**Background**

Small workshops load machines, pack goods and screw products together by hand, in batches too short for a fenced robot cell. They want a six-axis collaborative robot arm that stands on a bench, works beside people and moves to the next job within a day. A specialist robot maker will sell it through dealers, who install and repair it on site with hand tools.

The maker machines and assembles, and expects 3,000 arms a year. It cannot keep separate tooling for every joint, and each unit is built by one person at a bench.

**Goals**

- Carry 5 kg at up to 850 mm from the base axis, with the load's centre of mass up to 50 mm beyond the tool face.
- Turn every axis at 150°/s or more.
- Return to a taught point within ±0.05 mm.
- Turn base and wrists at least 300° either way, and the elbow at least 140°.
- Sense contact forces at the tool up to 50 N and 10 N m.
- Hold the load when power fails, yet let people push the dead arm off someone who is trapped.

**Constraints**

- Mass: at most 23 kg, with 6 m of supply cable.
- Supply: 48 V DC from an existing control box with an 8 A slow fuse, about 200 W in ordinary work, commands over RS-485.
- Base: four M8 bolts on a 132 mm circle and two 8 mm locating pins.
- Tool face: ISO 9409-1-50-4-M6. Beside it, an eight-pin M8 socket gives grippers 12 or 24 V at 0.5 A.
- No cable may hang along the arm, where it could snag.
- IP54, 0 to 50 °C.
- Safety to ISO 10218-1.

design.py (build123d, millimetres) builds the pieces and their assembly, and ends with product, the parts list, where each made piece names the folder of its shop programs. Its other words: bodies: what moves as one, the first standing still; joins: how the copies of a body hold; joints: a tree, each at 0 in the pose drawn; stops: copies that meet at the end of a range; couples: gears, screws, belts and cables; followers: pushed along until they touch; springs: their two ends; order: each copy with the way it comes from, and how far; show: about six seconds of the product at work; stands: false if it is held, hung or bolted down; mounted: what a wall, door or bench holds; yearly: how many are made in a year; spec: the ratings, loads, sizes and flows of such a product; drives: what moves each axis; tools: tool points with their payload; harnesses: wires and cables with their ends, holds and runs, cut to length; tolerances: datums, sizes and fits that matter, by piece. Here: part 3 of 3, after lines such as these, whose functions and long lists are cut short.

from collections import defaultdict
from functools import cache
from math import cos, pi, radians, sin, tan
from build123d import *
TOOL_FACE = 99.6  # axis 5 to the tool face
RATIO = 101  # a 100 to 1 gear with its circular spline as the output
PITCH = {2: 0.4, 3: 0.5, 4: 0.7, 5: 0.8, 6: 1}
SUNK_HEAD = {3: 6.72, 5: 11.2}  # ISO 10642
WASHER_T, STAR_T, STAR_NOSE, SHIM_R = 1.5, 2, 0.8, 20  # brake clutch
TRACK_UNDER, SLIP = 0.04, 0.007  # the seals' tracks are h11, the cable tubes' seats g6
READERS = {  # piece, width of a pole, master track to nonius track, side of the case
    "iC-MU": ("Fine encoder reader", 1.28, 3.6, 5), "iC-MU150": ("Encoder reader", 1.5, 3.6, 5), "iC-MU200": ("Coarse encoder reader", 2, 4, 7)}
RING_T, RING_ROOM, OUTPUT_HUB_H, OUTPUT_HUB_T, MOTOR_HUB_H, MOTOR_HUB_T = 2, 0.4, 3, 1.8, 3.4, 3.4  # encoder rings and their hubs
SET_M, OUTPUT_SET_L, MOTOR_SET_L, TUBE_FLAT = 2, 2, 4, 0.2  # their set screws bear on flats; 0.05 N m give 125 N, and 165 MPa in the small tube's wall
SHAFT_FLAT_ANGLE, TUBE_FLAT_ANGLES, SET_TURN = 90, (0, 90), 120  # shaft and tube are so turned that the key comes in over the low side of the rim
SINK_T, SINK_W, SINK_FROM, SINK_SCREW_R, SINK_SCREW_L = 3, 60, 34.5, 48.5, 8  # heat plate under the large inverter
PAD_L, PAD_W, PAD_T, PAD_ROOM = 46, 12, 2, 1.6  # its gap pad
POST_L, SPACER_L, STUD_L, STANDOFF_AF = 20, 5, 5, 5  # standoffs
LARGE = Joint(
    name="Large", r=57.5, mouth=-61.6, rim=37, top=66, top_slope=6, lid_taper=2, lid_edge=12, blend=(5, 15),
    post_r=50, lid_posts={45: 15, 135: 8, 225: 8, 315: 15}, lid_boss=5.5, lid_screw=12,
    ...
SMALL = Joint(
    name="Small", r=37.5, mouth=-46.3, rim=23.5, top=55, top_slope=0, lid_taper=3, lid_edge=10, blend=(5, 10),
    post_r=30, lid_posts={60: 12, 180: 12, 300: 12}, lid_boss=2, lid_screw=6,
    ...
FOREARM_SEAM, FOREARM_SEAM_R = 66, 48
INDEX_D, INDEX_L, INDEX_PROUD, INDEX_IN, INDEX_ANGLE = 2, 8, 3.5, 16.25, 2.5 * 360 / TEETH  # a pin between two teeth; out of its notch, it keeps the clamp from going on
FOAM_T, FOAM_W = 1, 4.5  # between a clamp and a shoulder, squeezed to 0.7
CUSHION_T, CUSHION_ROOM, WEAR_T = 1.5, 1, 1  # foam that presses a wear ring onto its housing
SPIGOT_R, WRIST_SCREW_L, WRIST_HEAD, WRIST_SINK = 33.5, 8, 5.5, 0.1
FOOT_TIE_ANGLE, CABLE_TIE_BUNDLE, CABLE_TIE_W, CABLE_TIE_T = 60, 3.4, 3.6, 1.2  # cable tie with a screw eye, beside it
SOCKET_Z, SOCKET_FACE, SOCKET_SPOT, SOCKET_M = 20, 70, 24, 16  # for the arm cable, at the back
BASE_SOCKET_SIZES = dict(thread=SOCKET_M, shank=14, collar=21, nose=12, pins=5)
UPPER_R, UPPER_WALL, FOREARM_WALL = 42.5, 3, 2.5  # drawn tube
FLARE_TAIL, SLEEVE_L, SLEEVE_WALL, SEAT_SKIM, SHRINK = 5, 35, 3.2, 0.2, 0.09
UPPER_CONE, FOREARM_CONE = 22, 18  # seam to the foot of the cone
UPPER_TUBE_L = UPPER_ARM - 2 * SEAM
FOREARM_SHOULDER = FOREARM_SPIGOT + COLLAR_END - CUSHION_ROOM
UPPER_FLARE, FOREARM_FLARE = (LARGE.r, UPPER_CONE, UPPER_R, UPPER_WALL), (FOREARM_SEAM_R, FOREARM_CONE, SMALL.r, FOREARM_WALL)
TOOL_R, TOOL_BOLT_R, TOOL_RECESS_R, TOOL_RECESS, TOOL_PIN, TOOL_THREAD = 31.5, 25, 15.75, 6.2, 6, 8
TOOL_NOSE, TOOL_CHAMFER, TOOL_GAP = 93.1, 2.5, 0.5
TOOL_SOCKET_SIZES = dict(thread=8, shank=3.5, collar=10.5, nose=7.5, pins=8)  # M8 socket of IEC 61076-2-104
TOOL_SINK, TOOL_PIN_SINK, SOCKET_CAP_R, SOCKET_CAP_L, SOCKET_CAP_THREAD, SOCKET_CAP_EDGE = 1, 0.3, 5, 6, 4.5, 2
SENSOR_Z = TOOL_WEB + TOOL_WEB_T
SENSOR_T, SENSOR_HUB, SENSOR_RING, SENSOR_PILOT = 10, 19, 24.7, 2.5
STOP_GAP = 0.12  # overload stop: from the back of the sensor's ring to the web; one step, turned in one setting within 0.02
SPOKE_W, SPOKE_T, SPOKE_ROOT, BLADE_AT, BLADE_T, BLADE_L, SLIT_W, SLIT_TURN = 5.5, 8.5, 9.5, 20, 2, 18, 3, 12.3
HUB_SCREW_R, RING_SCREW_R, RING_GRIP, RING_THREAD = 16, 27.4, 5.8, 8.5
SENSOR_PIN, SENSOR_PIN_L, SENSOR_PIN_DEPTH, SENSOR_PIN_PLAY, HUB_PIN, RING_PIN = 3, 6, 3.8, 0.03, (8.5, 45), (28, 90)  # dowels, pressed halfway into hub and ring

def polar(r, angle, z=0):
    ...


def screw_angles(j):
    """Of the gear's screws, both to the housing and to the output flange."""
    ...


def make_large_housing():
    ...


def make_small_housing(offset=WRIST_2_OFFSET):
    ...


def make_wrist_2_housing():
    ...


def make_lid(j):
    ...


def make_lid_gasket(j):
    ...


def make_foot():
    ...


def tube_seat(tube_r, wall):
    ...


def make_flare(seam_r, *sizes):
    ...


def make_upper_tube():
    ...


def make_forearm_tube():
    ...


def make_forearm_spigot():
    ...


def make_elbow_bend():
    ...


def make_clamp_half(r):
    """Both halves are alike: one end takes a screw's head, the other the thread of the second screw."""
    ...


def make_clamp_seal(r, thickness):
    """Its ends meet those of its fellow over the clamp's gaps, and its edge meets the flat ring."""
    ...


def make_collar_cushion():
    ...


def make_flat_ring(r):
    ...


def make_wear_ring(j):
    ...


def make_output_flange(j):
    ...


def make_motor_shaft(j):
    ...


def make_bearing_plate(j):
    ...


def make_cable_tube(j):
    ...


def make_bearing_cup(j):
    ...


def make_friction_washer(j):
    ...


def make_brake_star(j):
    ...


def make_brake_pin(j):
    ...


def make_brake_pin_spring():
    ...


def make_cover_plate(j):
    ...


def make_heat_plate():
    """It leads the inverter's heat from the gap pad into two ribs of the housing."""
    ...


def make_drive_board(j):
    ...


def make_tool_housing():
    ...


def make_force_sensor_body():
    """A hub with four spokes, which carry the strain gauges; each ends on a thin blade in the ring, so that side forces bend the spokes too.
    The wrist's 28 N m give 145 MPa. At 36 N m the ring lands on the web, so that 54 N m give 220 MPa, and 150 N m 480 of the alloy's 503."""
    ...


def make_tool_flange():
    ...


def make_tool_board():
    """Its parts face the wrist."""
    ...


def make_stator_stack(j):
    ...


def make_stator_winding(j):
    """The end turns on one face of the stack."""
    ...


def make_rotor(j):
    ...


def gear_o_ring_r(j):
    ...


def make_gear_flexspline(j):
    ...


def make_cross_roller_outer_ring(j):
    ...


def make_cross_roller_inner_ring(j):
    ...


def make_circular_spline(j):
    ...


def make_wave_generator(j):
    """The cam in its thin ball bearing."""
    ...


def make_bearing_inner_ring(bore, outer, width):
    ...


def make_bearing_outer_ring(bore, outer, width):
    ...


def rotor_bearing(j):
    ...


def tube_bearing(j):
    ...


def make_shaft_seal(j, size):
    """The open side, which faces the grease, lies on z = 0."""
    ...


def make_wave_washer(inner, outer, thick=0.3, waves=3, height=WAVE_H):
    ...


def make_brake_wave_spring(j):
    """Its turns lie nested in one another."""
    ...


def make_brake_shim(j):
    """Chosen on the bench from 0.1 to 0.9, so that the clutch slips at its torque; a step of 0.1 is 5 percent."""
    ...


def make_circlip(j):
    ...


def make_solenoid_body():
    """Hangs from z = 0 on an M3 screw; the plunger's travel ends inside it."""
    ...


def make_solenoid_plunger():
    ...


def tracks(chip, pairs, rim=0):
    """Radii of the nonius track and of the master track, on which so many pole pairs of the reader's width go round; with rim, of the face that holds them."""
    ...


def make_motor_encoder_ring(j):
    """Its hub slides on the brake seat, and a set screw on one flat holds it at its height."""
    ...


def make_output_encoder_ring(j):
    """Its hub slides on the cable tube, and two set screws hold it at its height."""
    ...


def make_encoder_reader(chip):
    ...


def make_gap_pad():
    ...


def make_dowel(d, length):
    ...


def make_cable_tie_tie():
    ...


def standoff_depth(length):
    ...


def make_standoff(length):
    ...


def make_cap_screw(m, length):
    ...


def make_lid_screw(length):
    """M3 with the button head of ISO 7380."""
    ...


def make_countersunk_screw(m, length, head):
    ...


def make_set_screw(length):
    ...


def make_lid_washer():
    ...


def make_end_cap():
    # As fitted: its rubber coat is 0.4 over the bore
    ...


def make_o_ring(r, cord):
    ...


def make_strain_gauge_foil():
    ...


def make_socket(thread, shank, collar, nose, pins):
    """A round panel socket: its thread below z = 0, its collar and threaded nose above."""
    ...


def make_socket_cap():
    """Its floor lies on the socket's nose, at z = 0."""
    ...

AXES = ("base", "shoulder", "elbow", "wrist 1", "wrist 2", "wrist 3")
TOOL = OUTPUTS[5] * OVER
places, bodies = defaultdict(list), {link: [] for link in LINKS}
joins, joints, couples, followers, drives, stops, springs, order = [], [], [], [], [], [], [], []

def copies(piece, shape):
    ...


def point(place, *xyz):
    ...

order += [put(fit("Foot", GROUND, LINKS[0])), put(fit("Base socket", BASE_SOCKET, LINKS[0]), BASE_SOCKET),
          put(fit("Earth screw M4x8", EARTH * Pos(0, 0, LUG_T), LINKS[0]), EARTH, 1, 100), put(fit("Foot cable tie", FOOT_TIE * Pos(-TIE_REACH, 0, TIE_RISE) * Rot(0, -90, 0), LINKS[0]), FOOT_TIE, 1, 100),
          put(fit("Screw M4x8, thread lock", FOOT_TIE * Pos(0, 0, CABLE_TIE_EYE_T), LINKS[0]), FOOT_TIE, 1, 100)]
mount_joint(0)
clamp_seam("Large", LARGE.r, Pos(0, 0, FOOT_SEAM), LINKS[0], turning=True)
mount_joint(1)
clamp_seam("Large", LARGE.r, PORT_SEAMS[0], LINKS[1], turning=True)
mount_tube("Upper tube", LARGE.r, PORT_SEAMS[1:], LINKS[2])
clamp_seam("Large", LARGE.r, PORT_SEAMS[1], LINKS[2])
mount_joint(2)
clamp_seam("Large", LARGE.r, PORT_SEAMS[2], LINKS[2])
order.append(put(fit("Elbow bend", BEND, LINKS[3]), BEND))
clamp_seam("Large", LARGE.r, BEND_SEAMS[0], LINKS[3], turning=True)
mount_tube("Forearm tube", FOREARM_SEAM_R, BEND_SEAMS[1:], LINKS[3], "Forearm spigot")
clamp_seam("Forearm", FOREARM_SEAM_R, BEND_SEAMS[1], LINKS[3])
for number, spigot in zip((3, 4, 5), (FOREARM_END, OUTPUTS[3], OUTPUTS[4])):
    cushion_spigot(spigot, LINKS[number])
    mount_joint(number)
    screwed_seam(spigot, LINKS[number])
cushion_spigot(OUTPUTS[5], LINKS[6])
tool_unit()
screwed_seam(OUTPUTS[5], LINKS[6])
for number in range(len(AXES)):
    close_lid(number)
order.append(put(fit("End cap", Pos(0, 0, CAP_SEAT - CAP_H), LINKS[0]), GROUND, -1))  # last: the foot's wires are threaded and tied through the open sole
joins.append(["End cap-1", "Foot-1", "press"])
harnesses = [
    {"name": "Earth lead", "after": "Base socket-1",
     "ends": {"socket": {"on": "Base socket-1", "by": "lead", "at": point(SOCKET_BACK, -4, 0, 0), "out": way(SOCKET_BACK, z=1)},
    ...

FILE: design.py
# ================================================================ parts list
GREY, BLUE, BRIGHT, BLACK = "#838587 paint", "#8dbde0 plastic", "brushed aluminium", "black rubber"
WROUGHT = "aluminium 6061-T6"


def made(material, finish, *names):
    return {name: {"folder": name.lower().replace(" ", "_"), "material": material, "finish": finish} for name in names}


def both(*names):
    return [f"{j.name} {name}" for name in names for j in (LARGE, SMALL)]


def bought(name, material, finish, grams, **more):
    return {"bought": name, "material": material, "finish": finish, "grams": grams, **more}


def thread(male, d, start, end, pitch=None):
    return {"male": male, "d": d, "pitch": pitch or PITCH[d], "from": list(start), "to": list(end)}


def joint_units(j, motor, gear_rating, bearing, steady, brake, grams):
    """What is bought for one size of joint."""
    gear = f"strain wave reducer, hollow hat unit {j.gear}, {RATIO - 1} to 1, {gear_rating}, with crossed roller bearing"
    motor_ring, output_ring = (f"magnetic encoder ring, nonius, absolute, {pairs} pole pairs of {READERS[chip][1]} on a master track of {2 * tracks(chip, pairs)[1]:g}, on a set screw hub"
                               for chip, pairs in (j.motor_code, j.output_code))
    face = j.gear_face + j.spline_w
    threads = [thread(False, j.m, polar(j.out_r, a, face), polar(j.out_r, a, face + 2 * j.m)) for a in screw_angles(j)]
    units = {
        "stator": (motor, "laminated silicon steel", "steel"), "stator winding": (motor, "copper, potted", "copper"), "rotor": (motor, "steel ring with neodymium magnets", "nickel"),
        "flexspline": (gear, "alloy steel", "bright steel"), "cross roller outer ring": (gear, "bearing steel", "grey steel"), "cross roller inner ring": (gear, "bearing steel", "ground steel"),
        "circular spline": (gear, "ductile iron", "blackened steel"), "wave generator": (gear, "alloy steel", "bright steel"),
        "rotor bearing inner ring": (bearing, "bearing steel", "ground steel"), "rotor bearing outer ring": (bearing, "bearing steel", "ground steel"),
        "motor seal": (f"rotary shaft seal {2 * j.track_r:g} x {2 * (j.track_r + j.seal_t):g} x {j.seal_w}, nbr", "rubber NBR", BLACK),
        "flange seal": (f"rotary shaft seal {2 * j.nose_r:g} x {2 * (j.nose_r + j.seal_t):g} x {j.seal_w}, nbr", "rubber NBR", BLACK),
        "gear O-ring": (f"O-ring {2 * gear_o_ring_r(j) - 1:g} x 1, nbr", "rubber NBR", BLACK),
        "bearing wave washer": (f"wave spring washer for a {2 * j.bearing_r} bore", "spring steel", "bright steel"),
        "brake wave spring": (f"nested wave spring washer for a {2 * j.brake_r} shaft, {j.wave_turns} turns of {j.wave_strip}, free {j.wave_free}, {brake} N at {j.wave_h}", "spring steel", "bright steel"),
        "tube bearing inner ring": (steady, "bearing steel", "ground steel"), "tube bearing outer ring": (steady, "bearing steel", "ground steel"),
        "circlip": (f"shaft circlip DIN 471 {2 * j.brake_r} x {j.clip_t}", "spring steel", "blackened steel"),
        "motor encoder ring": (motor_ring, "aluminium with a ferrite track", "dark grey paint"),
        "output encoder ring": (output_ring, "steel with a ferrite track", "blackened steel"),
    }
    listed = {f"{j.name} {name}": bought(*unit, mass) for (name, unit), mass in zip(units.items(), grams)}
    listed[f"{j.name} cross roller inner ring"]["threads"] = threads
    for name, bore, wall, z, angles in (("motor", j.brake_r, MOTOR_HUB_T, j.motor_set_z, [SHAFT_FLAT_ANGLE]), ("output", j.tube_r, OUTPUT_HUB_T, j.output_set_z, TUBE_FLAT_ANGLES)):
        listed[f"{j.name} {name} encoder ring"]["threads"] = [thread(False, SET_M, polar(bore + wall, a, z), polar(bore, a, z)) for a in angles]
    for name in ("bearing wave washer", "brake wave spring", "circlip"):
        listed[f"{j.name} {name}"]["flexible"] = True
    return listed


SOLENOID = "tubular push solenoid 12 x 16, 6 V, 1.5 W, stroke 2.5, holds 1.3 N, pulls in with 0.5 N on 12 V"
STANDOFFS = sorted({POST_L, SPACER_L, *LARGE.lid_posts.values(), *SMALL.lid_posts.values()})
pieces = {
    **made("aluminium A380", GREY, *both("housing"), "Wrist 2 housing"),
    **made("aluminium A356", GREY, "Elbow bend"),
    **made(WROUGHT, BRIGHT, "Foot", "Upper tube", "Upper tube flare", "Forearm tube", "Forearm tube flare", "Forearm spigot", "Tool housing", "Tool flange"),
    **made(WROUGHT, "aluminium", *both("bearing plate", "cable tube", "bearing cup")),
    **made("aluminium 7075-T6", "aluminium", "Large clamp half", "Forearm clamp half", "Force sensor body", *both("output flange")),
    **made("aluminium 5052-H32", "aluminium", *both("cover plate"), "Heat plate"),
    **made("steel C45", "bright steel", *both("motor shaft"), "Brake pin", "Large brake pin"),
    **made("alloy steel 42CrMo4", "bright steel", *both("brake star")),
    **made("phosphor bronze", "bronze", *both("friction washer")),
    **made("spring steel", "bright steel", "Brake pin spring"),
    **made("PC-ABS", BLUE, *both("lid")),
    **made("acetal (POM)", "#d8d8d4 plastic", *both("wear ring")),
    **made("rubber NBR", BLACK, *both("flat ring"), "Forearm flat ring"),
    **made("foam", "black foam", *both("lid gasket"), "Large clamp seal", "Forearm clamp seal", "Large clamp cushion", "Collar cushion"),  # closed-cell sponge rubber
    **made("FR4", "green", *both("drive board"), "Tool board"),
    # Dry bronze on hard steel, friction 0.17 (0.13 to 0.22). The large brake is shimmed to slip at 1.6 N m on the rotor: 163 (125 to 211) N m at the joint, for a load of 101.
    # The small one slips at 26 (15 to 43) N m. Forced from the output at 80 percent efficiency, the gears get at most 264 and 53 N m of the 284 and 54 that they bear.
    **joint_units(LARGE, "frameless torque motor 85 x 23, bore 51, 2.4 N m, 48 V, wound in parallel for 3200 rpm", "67 N m", "ball bearing 6806-2RS, 30 x 42 x 7", "ball bearing 6704-ZZ, 20 x 27 x 4", 295,
                  (290, 85, 191, 115, 500, 380, 170, 150, 10, 15, 3, 3, 0.3, 0.5, 4.5, 2, 4, 3, 22, 14)),
    **joint_units(SMALL, "frameless torque motor 50 x 14, bore 26, 0.42 N m, 48 V, 3800 rpm", "7.8 N m", "ball bearing 6803-2RS, 17 x 26 x 5", "ball bearing 6701-ZZ, 12 x 18 x 4", 80,
                  (69, 22, 49, 50, 160, 120, 45, 35, 3, 5, 1, 1, 0.2, 0.3, 0.9, 1, 2, 0.7, 12, 7)),
    "Large brake shim": bought(f"shim ring {2 * LARGE.brake_r} x {2 * SHIM_R} x {LARGE.shim}, steel, DIN 988", "steel strip, cold rolled", "steel", 2.5),
    "Brake solenoid": bought(SOLENOID, "steel and copper", "zinc steel", 10, threads=[thread(False, 3, (0, 0, 0), (0, 0, -5.5))]),
    "Brake solenoid plunger": bought(SOLENOID, "nickel-plated steel", "steel", 1),
    **{piece: bought(f"magnetic encoder reader {chip}, for poles of {pole}, absolute, 18 bit", "epoxy", "black plastic", 0.1) for chip, (piece, pole, *_) in READERS.items()},
    "Thermal pad": bought(f"thermal pad {PAD_L} x {PAD_W} x {PAD_T}, 3 W/mK, insulating, self-adhesive", "silicone", "grey rubber", 3),
    "Foot cable tie": bought(f"screw-mount cable tie, 3.6 x 150 with an M4 eye, nylon, 180 N, closed round {CABLE_TIE_BUNDLE}", "pa66", "#d8d8d4 plastic", 0.81),
    "Strain gauge foil": bought("strain gauge foil, six full bridges of 1000 ohm, matched to aluminium, with a flat tail", "polyimide", "#c8862a plastic", 0.2),
    "End cap": bought("sealing end cap 110 x 10, nbr on a steel case", "rubber NBR", BLACK, 75),
    "Lid sealing washer": bought("plastic sealing washer M3, 3.2 x 6 x 0.5, nylon", "PA6", "#d8d8d4 plastic", 0.01),
    "Tool flange O-ring": bought("O-ring 60 x 2, nbr", "rubber NBR", BLACK, 0.8),
    "Tool socket": bought("circular connector M8 A, 8 pins, panel, IP67 with its O-ring, potted with its leads, 30 V, 1.5 A", "brass, nickel plated", "nickel", 4,
                          threads=[thread(True, 8, (0, 0, 0), (0, 0, -3.5), 0.5), thread(True, 8, (0, 0, 2.5), (0, 0, TOOL_SOCKET_SIZES["nose"]), 1)]),
    "Tool socket cap": bought("protective screw cap for an M8 connector", "brass, nickel plated", "nickel", 2, threads=[thread(False, 8, (0, 0, -SOCKET_CAP_THREAD), (0, 0, 0), 1)]),
    "Base socket": bought("circular connector M16, 4 pins and earth, panel, IP67 with its O-ring, potted with its leads, 63 V, 12 A", "brass, nickel plated", "nickel", 25, threads=[thread(True, SOCKET_M, (0, 0, 0), (0, 0, -14), 1.5)]),
    # Liquid thread lock would crack the lids' plastic, so the standoffs and screws that carry them are bought with a patch.
    **{f"Standoff M3x{n}": bought(f"male-female hexagon standoff M3 x {n} + {STUD_L}, {STANDOFF_AF} across flats, plated steel, nylon patch on the stud", "steel", "nickel", round(0.15 * n + 0.2, 1),
                                  threads=[thread(True, 3, (0, 0, 0), (0, 0, -STUD_L)), thread(False, 3, (0, 0, n), (0, 0, n - standoff_depth(n)))]) for n in STANDOFFS},
    **{f"Screw {size}, thread lock": {"bought": f"ISO4762 {size}"} for size in ("M3x6", "M3x12", "M3x16", "M3x20", "M4x8", "M4x20", "M4x30")},
    **{f"Lid screw {size}, nylon patch": {"bought": f"ISO7380 {size}", "finish": "stainless steel"} for size in ("M3x6", "M3x12")},
    **{f"Set screw M{SET_M}x{length}, thread lock": {"bought": f"ISO4026 M{SET_M}x{length}"} for length in (OUTPUT_SET_L, MOTOR_SET_L)},
    "Earth screw M4x8": {"bought": "ISO4762 M4x8"},
    "Clamp screw M5x20, thread lock": {"bought": "ISO4762 M5x20"},
    "Sensor screw M5x10, thread lock": {"bought": "ISO10642 M5x10"},
    "Heat plate screw M3x8, thread lock": {"bought": "ISO10642 M3x8"},
    "Index pin": {"bought": f"ISO2338 {INDEX_D}x{INDEX_L}"},
    "Sensor dowel": {"bought": f"ISO2338 {SENSOR_PIN}x{SENSOR_PIN_L}"},
    "Wrist screw M3x8, thread lock": bought("countersunk hexalobular screw ISO 14581 M3 x 8, 10.9", "steel", "zinc steel", 0.5, threads=[thread(True, 3, (0, 0, -1.3), (0, 0, -WRIST_SCREW_L))]),
}


def held_to(fit_class, r, *heights):
    return {"features": [{"at": [-r, 0, z], "size": fit_class} for z in heights]}


UPPER_SEAT, FOREARM_SEAT = tube_seat(UPPER_R, UPPER_WALL), tube_seat(SMALL.r, FOREARM_WALL)

tolerances = {  # the shrink fits stay 0.045 to 0.105 tight, the cable tubes' seats a slip fit, and the sensor's stop gap 0.10 to 0.14
    "Upper tube": held_to("H7", UPPER_SEAT, UPPER_CONE + SLEEVE_L, UPPER_TUBE_L - UPPER_CONE - SLEEVE_L),
    "Forearm tube": held_to("H7", FOREARM_SEAT, FOREARM_CONE + SLEEVE_L, FOREARM_SHOULDER - SLEEVE_L / 2),
    "Upper tube flare": held_to("js7", UPPER_SEAT + SHRINK / 2, UPPER_CONE + SLEEVE_L),
    "Forearm tube flare": held_to("js7", FOREARM_SEAT + SHRINK / 2, FOREARM_CONE + SLEEVE_L),
    "Forearm spigot": held_to("js7", FOREARM_SEAT + SHRINK / 2, FOREARM_SHOULDER - SLEEVE_L / 2),
    **{f"{j.name} cable tube": held_to("js6", j.tube_r - SLIP, j.ring_top - 1) for j in (LARGE, SMALL)},
    "Force sensor body": {"datums": [[0, SPOKE_ROOT / 2, SENSOR_Z], [0, SENSOR_PILOT, SENSOR_Z - 2], list(polar(*HUB_PIN, SENSOR_Z + 2))],
                          "features": [{"at": [RING_SCREW_R, 0, SENSOR_Z + STOP_GAP], "place": 0.02}]},
}

if __name__ == "__main__":
    assembly = Compound(children=[
        *copies("Foot", make_foot()),  # Foot
        *copies("Large housing", make_large_housing()),  # Large housing
        *copies("Small housing", make_small_housing()),  # Small housing
        *copies("Wrist 2 housing", make_wrist_2_housing()),  # Wrist 2 housing
        *copies("Elbow bend", make_elbow_bend()),  # Elbow bend
        *copies("Upper tube", make_upper_tube()),  # Upper tube
        *copies("Upper tube flare", make_flare(*UPPER_FLARE)),  # Upper tube flare
        *copies("Forearm tube", make_forearm_tube()),  # Forearm tube
        *copies("Forearm tube flare", make_flare(*FOREARM_FLARE)),  # Forearm tube flare
        *copies("Forearm spigot", make_forearm_spigot()),  # Forearm spigot
        *copies("Large clamp half", make_clamp_half(LARGE.r)),  # Large clamp half
        *copies("Forearm clamp half", make_clamp_half(FOREARM_SEAM_R)),  # Forearm clamp half
        *copies("Large clamp seal", make_clamp_seal(LARGE.r, FOAM_T)),  # Large clamp seal
        *copies("Large clamp cushion", make_clamp_seal(LARGE.r, CUSHION_T)),  # Large clamp cushion
        *copies("Collar cushion", make_collar_cushion()),  # Collar cushion
        *copies("Forearm clamp seal", make_clamp_seal(FOREARM_SEAM_R, FOAM_T)),  # Forearm clamp seal
        *copies("Large flat ring", make_flat_ring(LARGE.r)),  # Large flat ring
        *copies("Forearm flat ring", make_flat_ring(FOREARM_SEAM_R)),  # Forearm flat ring
        *copies("Small flat ring", make_flat_ring(SMALL.r)),  # Small flat ring
        *copies("Large lid", make_lid(LARGE)),  # Large lid
        *copies("Small lid", make_lid(SMALL)),  # Small lid
        *copies("Large lid gasket", make_lid_gasket(LARGE)),  # Large lid gasket
        *copies("Small lid gasket", make_lid_gasket(SMALL)),  # Small lid gasket
        *copies("Large wear ring", make_wear_ring(LARGE)),  # Large wear ring
        *copies("Small wear ring", make_wear_ring(SMALL)),  # Small wear ring
        *copies("Large output flange", make_output_flange(LARGE)),  # Large output flange
        *copies("Small output flange", make_output_flange(SMALL)),  # Small output flange
        *copies("Large cable tube", make_cable_tube(LARGE)),  # Large cable tube
        *copies("Small cable tube", make_cable_tube(SMALL)),  # Small cable tube
        *copies("Large bearing cup", make_bearing_cup(LARGE)),  # Large bearing cup
        *copies("Small bearing cup", make_bearing_cup(SMALL)),  # Small bearing cup
        *copies("Large tube bearing inner ring", make_bearing_inner_ring(*tube_bearing(LARGE))),  # Large tube bearing inner ring
        *copies("Small tube bearing inner ring", make_bearing_inner_ring(*tube_bearing(SMALL))),  # Small tube bearing inner ring
        *copies("Large tube bearing outer ring", make_bearing_outer_ring(*tube_bearing(LARGE))),  # Large tube bearing outer ring
        *copies("Small tube bearing outer ring", make_bearing_outer_ring(*tube_bearing(SMALL))),  # Small tube bearing outer ring
        *copies("Large motor shaft", make_motor_shaft(LARGE)),  # Large motor shaft
        *copies("Small motor shaft", make_motor_shaft(SMALL)),  # Small motor shaft
        *copies("Large bearing plate", make_bearing_plate(LARGE)),  # Large bearing plate
        *copies("Small bearing plate", make_bearing_plate(SMALL)),  # Small bearing plate
        *copies("Large brake star", make_brake_star(LARGE)),  # Large brake star
        *copies("Small brake star", make_brake_star(SMALL)),  # Small brake star
        *copies("Large cover plate", make_cover_plate(LARGE)),  # Large cover plate
        *copies("Small cover plate", make_cover_plate(SMALL)),  # Small cover plate
        *copies("Large drive board", make_drive_board(LARGE)),  # Large drive board
        *copies("Small drive board", make_drive_board(SMALL)),  # Small drive board
        *copies("Large stator", make_stator_stack(LARGE)),  # Large stator
        *copies("Small stator", make_stator_stack(SMALL)),  # Small stator
        *copies("Large stator winding", make_stator_winding(LARGE)),  # Large stator winding
        *copies("Small stator winding", make_stator_winding(SMALL)),  # Small stator winding
        *copies("Large rotor", make_rotor(LARGE)),  # Large rotor
        *copies("Small rotor", make_rotor(SMALL)),  # Small rotor
        *copies("Large flexspline", make_gear_flexspline(LARGE)),  # Large flexspline
        *copies("Small flexspline", make_gear_flexspline(SMALL)),  # Small flexspline
        *copies("Large cross roller outer ring", make_cross_roller_outer_ring(LARGE)),  # Large cross roller outer ring
        *copies("Small cross roller outer ring", make_cross_roller_outer_ring(SMALL)),  # Small cross roller outer ring
        *copies("Large cross roller inner ring", make_cross_roller_inner_ring(LARGE)),  # Large cross roller inner ring
        *copies("Small cross roller inner ring", make_cross_roller_inner_ring(SMALL)),  # Small cross roller inner ring
        *copies("Large circular spline", make_circular_spline(LARGE)),  # Large circular spline
        *copies("Small circular spline", make_circular_spline(SMALL)),  # Small circular spline
        *copies("Large wave generator", make_wave_generator(LARGE)),  # Large wave generator
        *copies("Small wave generator", make_wave_generator(SMALL)),  # Small wave generator
        *copies("Large rotor bearing inner ring", make_bearing_inner_ring(*rotor_bearing(LARGE))),  # Large rotor bearing inner ring
        *copies("Small rotor bearing inner ring", make_bearing_inner_ring(*rotor_bearing(SMALL))),  # Small rotor bearing inner ring
        *copies("Large rotor bearing outer ring", make_bearing_outer_ring(*rotor_bearing(LARGE))),  # Large rotor bearing outer ring
        *copies("Small rotor bearing outer ring", make_bearing_outer_ring(*rotor_bearing(SMALL))),  # Small rotor bearing outer ring
        *copies("Large motor seal", make_shaft_seal(LARGE, LARGE.track_r)),  # Large motor seal
        *copies("Small motor seal", make_shaft_seal(SMALL, SMALL.track_r)),  # Small motor seal
        *copies("Large flange seal", make_shaft_seal(LARGE, LARGE.nose_r)),  # Large flange seal
        *copies("Small flange seal", make_shaft_seal(SMALL, SMALL.nose_r)),  # Small flange seal
        *copies("Large gear O-ring", make_o_ring(gear_o_ring_r(LARGE), 1)),  # Large gear O-ring
        *copies("Small gear O-ring", make_o_ring(gear_o_ring_r(SMALL), 1)),  # Small gear O-ring
        *copies("Large bearing wave washer", make_wave_washer(LARGE.bearing_r - 1.8, LARGE.bearing_r - 0.2)),  # Large bearing wave washer
        *copies("Small bearing wave washer", make_wave_washer(SMALL.bearing_r - 1.8, SMALL.bearing_r - 0.2)),  # Small bearing wave washer
        *copies("Large brake wave spring", make_brake_wave_spring(LARGE)),  # Large brake wave spring
        *copies("Small brake wave spring", make_brake_wave_spring(SMALL)),  # Small brake wave spring
        *copies("Large friction washer", make_friction_washer(LARGE)),  # Large friction washer
        *copies("Small friction washer", make_friction_washer(SMALL)),  # Small friction washer
        *copies("Large circlip", make_circlip(LARGE)),  # Large circlip
        *copies("Small circlip", make_circlip(SMALL)),  # Small circlip
        *copies("Large motor encoder ring", make_motor_encoder_ring(LARGE)),  # Large motor encoder ring
        *copies("Small motor encoder ring", make_motor_encoder_ring(SMALL)),  # Small motor encoder ring
        *copies("Large output encoder ring", make_output_encoder_ring(LARGE)),  # Large output encoder ring
        *copies("Small output encoder ring", make_output_encoder_ring(SMALL)),  # Small output encoder ring
        *copies("Large brake shim", make_brake_shim(LARGE)),  # Large brake shim
        *copies("Large brake pin", make_brake_pin(LARGE)),  # Large brake pin
        *copies("Brake pin", make_brake_pin(SMALL)),  # Brake pin
        *copies("Brake pin spring", make_brake_pin_spring()),  # Brake pin spring
        *copies("Brake solenoid", make_solenoid_body()),  # Brake solenoid
        *copies("Brake solenoid plunger", make_solenoid_plunger()),  # Brake solenoid plunger
        *copies("Encoder reader", make_encoder_reader("iC-MU150")),  # Encoder reader
        *copies("Fine encoder reader", make_encoder_reader("iC-MU")),  # Fine encoder reader
        *copies("Coarse encoder reader", make_encoder_reader("iC-MU200")),  # Coarse encoder reader
        *copies("Heat plate", make_heat_plate()),  # Heat plate
        *copies("Thermal pad", make_gap_pad()),  # Thermal pad
        *copies("Index pin", make_dowel(INDEX_D, INDEX_L)),  # Index pin
        *copies("Tool housing", make_tool_housing()),  # Tool housing
        *copies("Force sensor body", make_force_sensor_body()),  # Force sensor body
        *copies("Sensor dowel", make_dowel(SENSOR_PIN, SENSOR_PIN_L)),  # Sensor dowel
        *copies("Tool flange", make_tool_flange()),  # Tool flange
        *copies("Tool board", make_tool_board()),  # Tool board
        *copies("Strain gauge foil", make_strain_gauge_foil()),  # Strain gauge foil
        *copies("Tool flange O-ring", make_o_ring(TOOL_R + TOOL_GAP - 0.8, 2)),  # Tool flange O-ring
        *copies("Tool socket", make_socket(**TOOL_SOCKET_SIZES)),  # Tool socket
        *copies("Tool socket cap", make_socket_cap()),  # Tool socket cap
        *copies("Base socket", make_socket(**BASE_SOCKET_SIZES)),  # Base socket
        *copies("Standoff M3x5", make_standoff(5)),  # Standoff M3x5
        *copies("Standoff M3x8", make_standoff(8)),  # Standoff M3x8
        *copies("Standoff M3x12", make_standoff(12)),  # Standoff M3x12
        *copies("Standoff M3x15", make_standoff(15)),  # Standoff M3x15
        *copies("Standoff M3x20", make_standoff(20)),  # Standoff M3x20
        *copies("Screw M3x6, thread lock", make_cap_screw(3, 6)),  # Screw M3x6, thread lock
        *copies("Screw M3x12, thread lock", make_cap_screw(3, 12)),  # Screw M3x12, thread lock
        *copies("Screw M3x16, thread lock", make_cap_screw(3, 16)),  # Screw M3x16, thread lock
        *copies("Screw M3x20, thread lock", make_cap_screw(3, 20)),  # Screw M3x20, thread lock
        *copies("Screw M4x8, thread lock", make_cap_screw(4, 8)),  # Screw M4x8, thread lock
        *copies("Screw M4x20, thread lock", make_cap_screw(4, 20)),  # Screw M4x20, thread lock
        *copies("Screw M4x30, thread lock", make_cap_screw(4, 30)),  # Screw M4x30, thread lock
        *copies("Lid screw M3x6, nylon patch", make_lid_screw(6)),  # Lid screw M3x6, nylon patch
        *copies("Lid screw M3x12, nylon patch", make_lid_screw(12)),  # Lid screw M3x12, nylon patch
        *copies("Lid sealing washer", make_lid_washer()),  # Lid sealing washer
        *copies("Set screw M2x2, thread lock", make_set_screw(OUTPUT_SET_L)),  # Set screw M2x2, thread lock
        *copies("Set screw M2x4, thread lock", make_set_screw(MOTOR_SET_L)),  # Set screw M2x4, thread lock
        *copies("Foot cable tie", make_cable_tie_tie()),  # Foot cable tie
        *copies("End cap", make_end_cap()),  # End cap
        *copies("Earth screw M4x8", make_cap_screw(4, 8)),  # Earth screw M4x8
        *copies("Clamp screw M5x20, thread lock", make_cap_screw(5, 20)),  # Clamp screw M5x20, thread lock
        *copies("Sensor screw M5x10, thread lock", make_countersunk_screw(5, 10, SUNK_HEAD[5])),  # Sensor screw M5x10, thread lock
        *copies("Heat plate screw M3x8, thread lock", make_countersunk_screw(3, SINK_SCREW_L, SUNK_HEAD[3])),  # Heat plate screw M3x8, thread lock
        *copies("Wrist screw M3x8, thread lock", make_countersunk_screw(3, WRIST_SCREW_L, WRIST_HEAD)),  # Wrist screw M3x8, thread lock
    ])

product = {
    "name": "Six-axis collaborative robot arm, 5 kg, 850 mm",
    "yearly": 3000,
    "pieces": pieces,
    "bodies": bodies,
    "joins": joins,
    "joints": joints,
    "couples": couples,
    "followers": followers,
    "drives": drives,
    "stops": stops,
    "springs": springs,
    "tools": [{"on": "Tool flange-1", "at": point(TOOL, 0, 0, TOOL_FACE), "payload_kg": 5}],
    "harnesses": harnesses,
    "tolerances": tolerances,
    "order": order,
    "show": [
        {"move": {"base": -50, "shoulder": 65, "elbow": -22, "wrist 1": -39, "wrist 2": 31, "wrist 3": -180}, "seconds": 1.5},
        {"move": {"shoulder": 80, "elbow": -15, "wrist 1": -61}, "seconds": 0.6},
        {"move": {"shoulder": 55, "elbow": -25, "wrist 1": -26}, "seconds": 0.7},
        {"move": {"base": 70, "wrist 3": 180}, "seconds": 2},
        {"move": {"shoulder": 80, "elbow": -15, "wrist 1": -61}, "seconds": 0.7},
        {"move": {axis: 0 for axis in AXES}, "seconds": 1.5},
    ],
    "stands": False,
    "mounted": ["Foot-1"],
    "spec": {"grams": 20600, "volts": 48, "watts": 200, "ip": 54, "celsius": [0, 50], "mates": [["Foot-1", "PCD 132"], ["Tool flange-1", "PCD 50"]]},
}
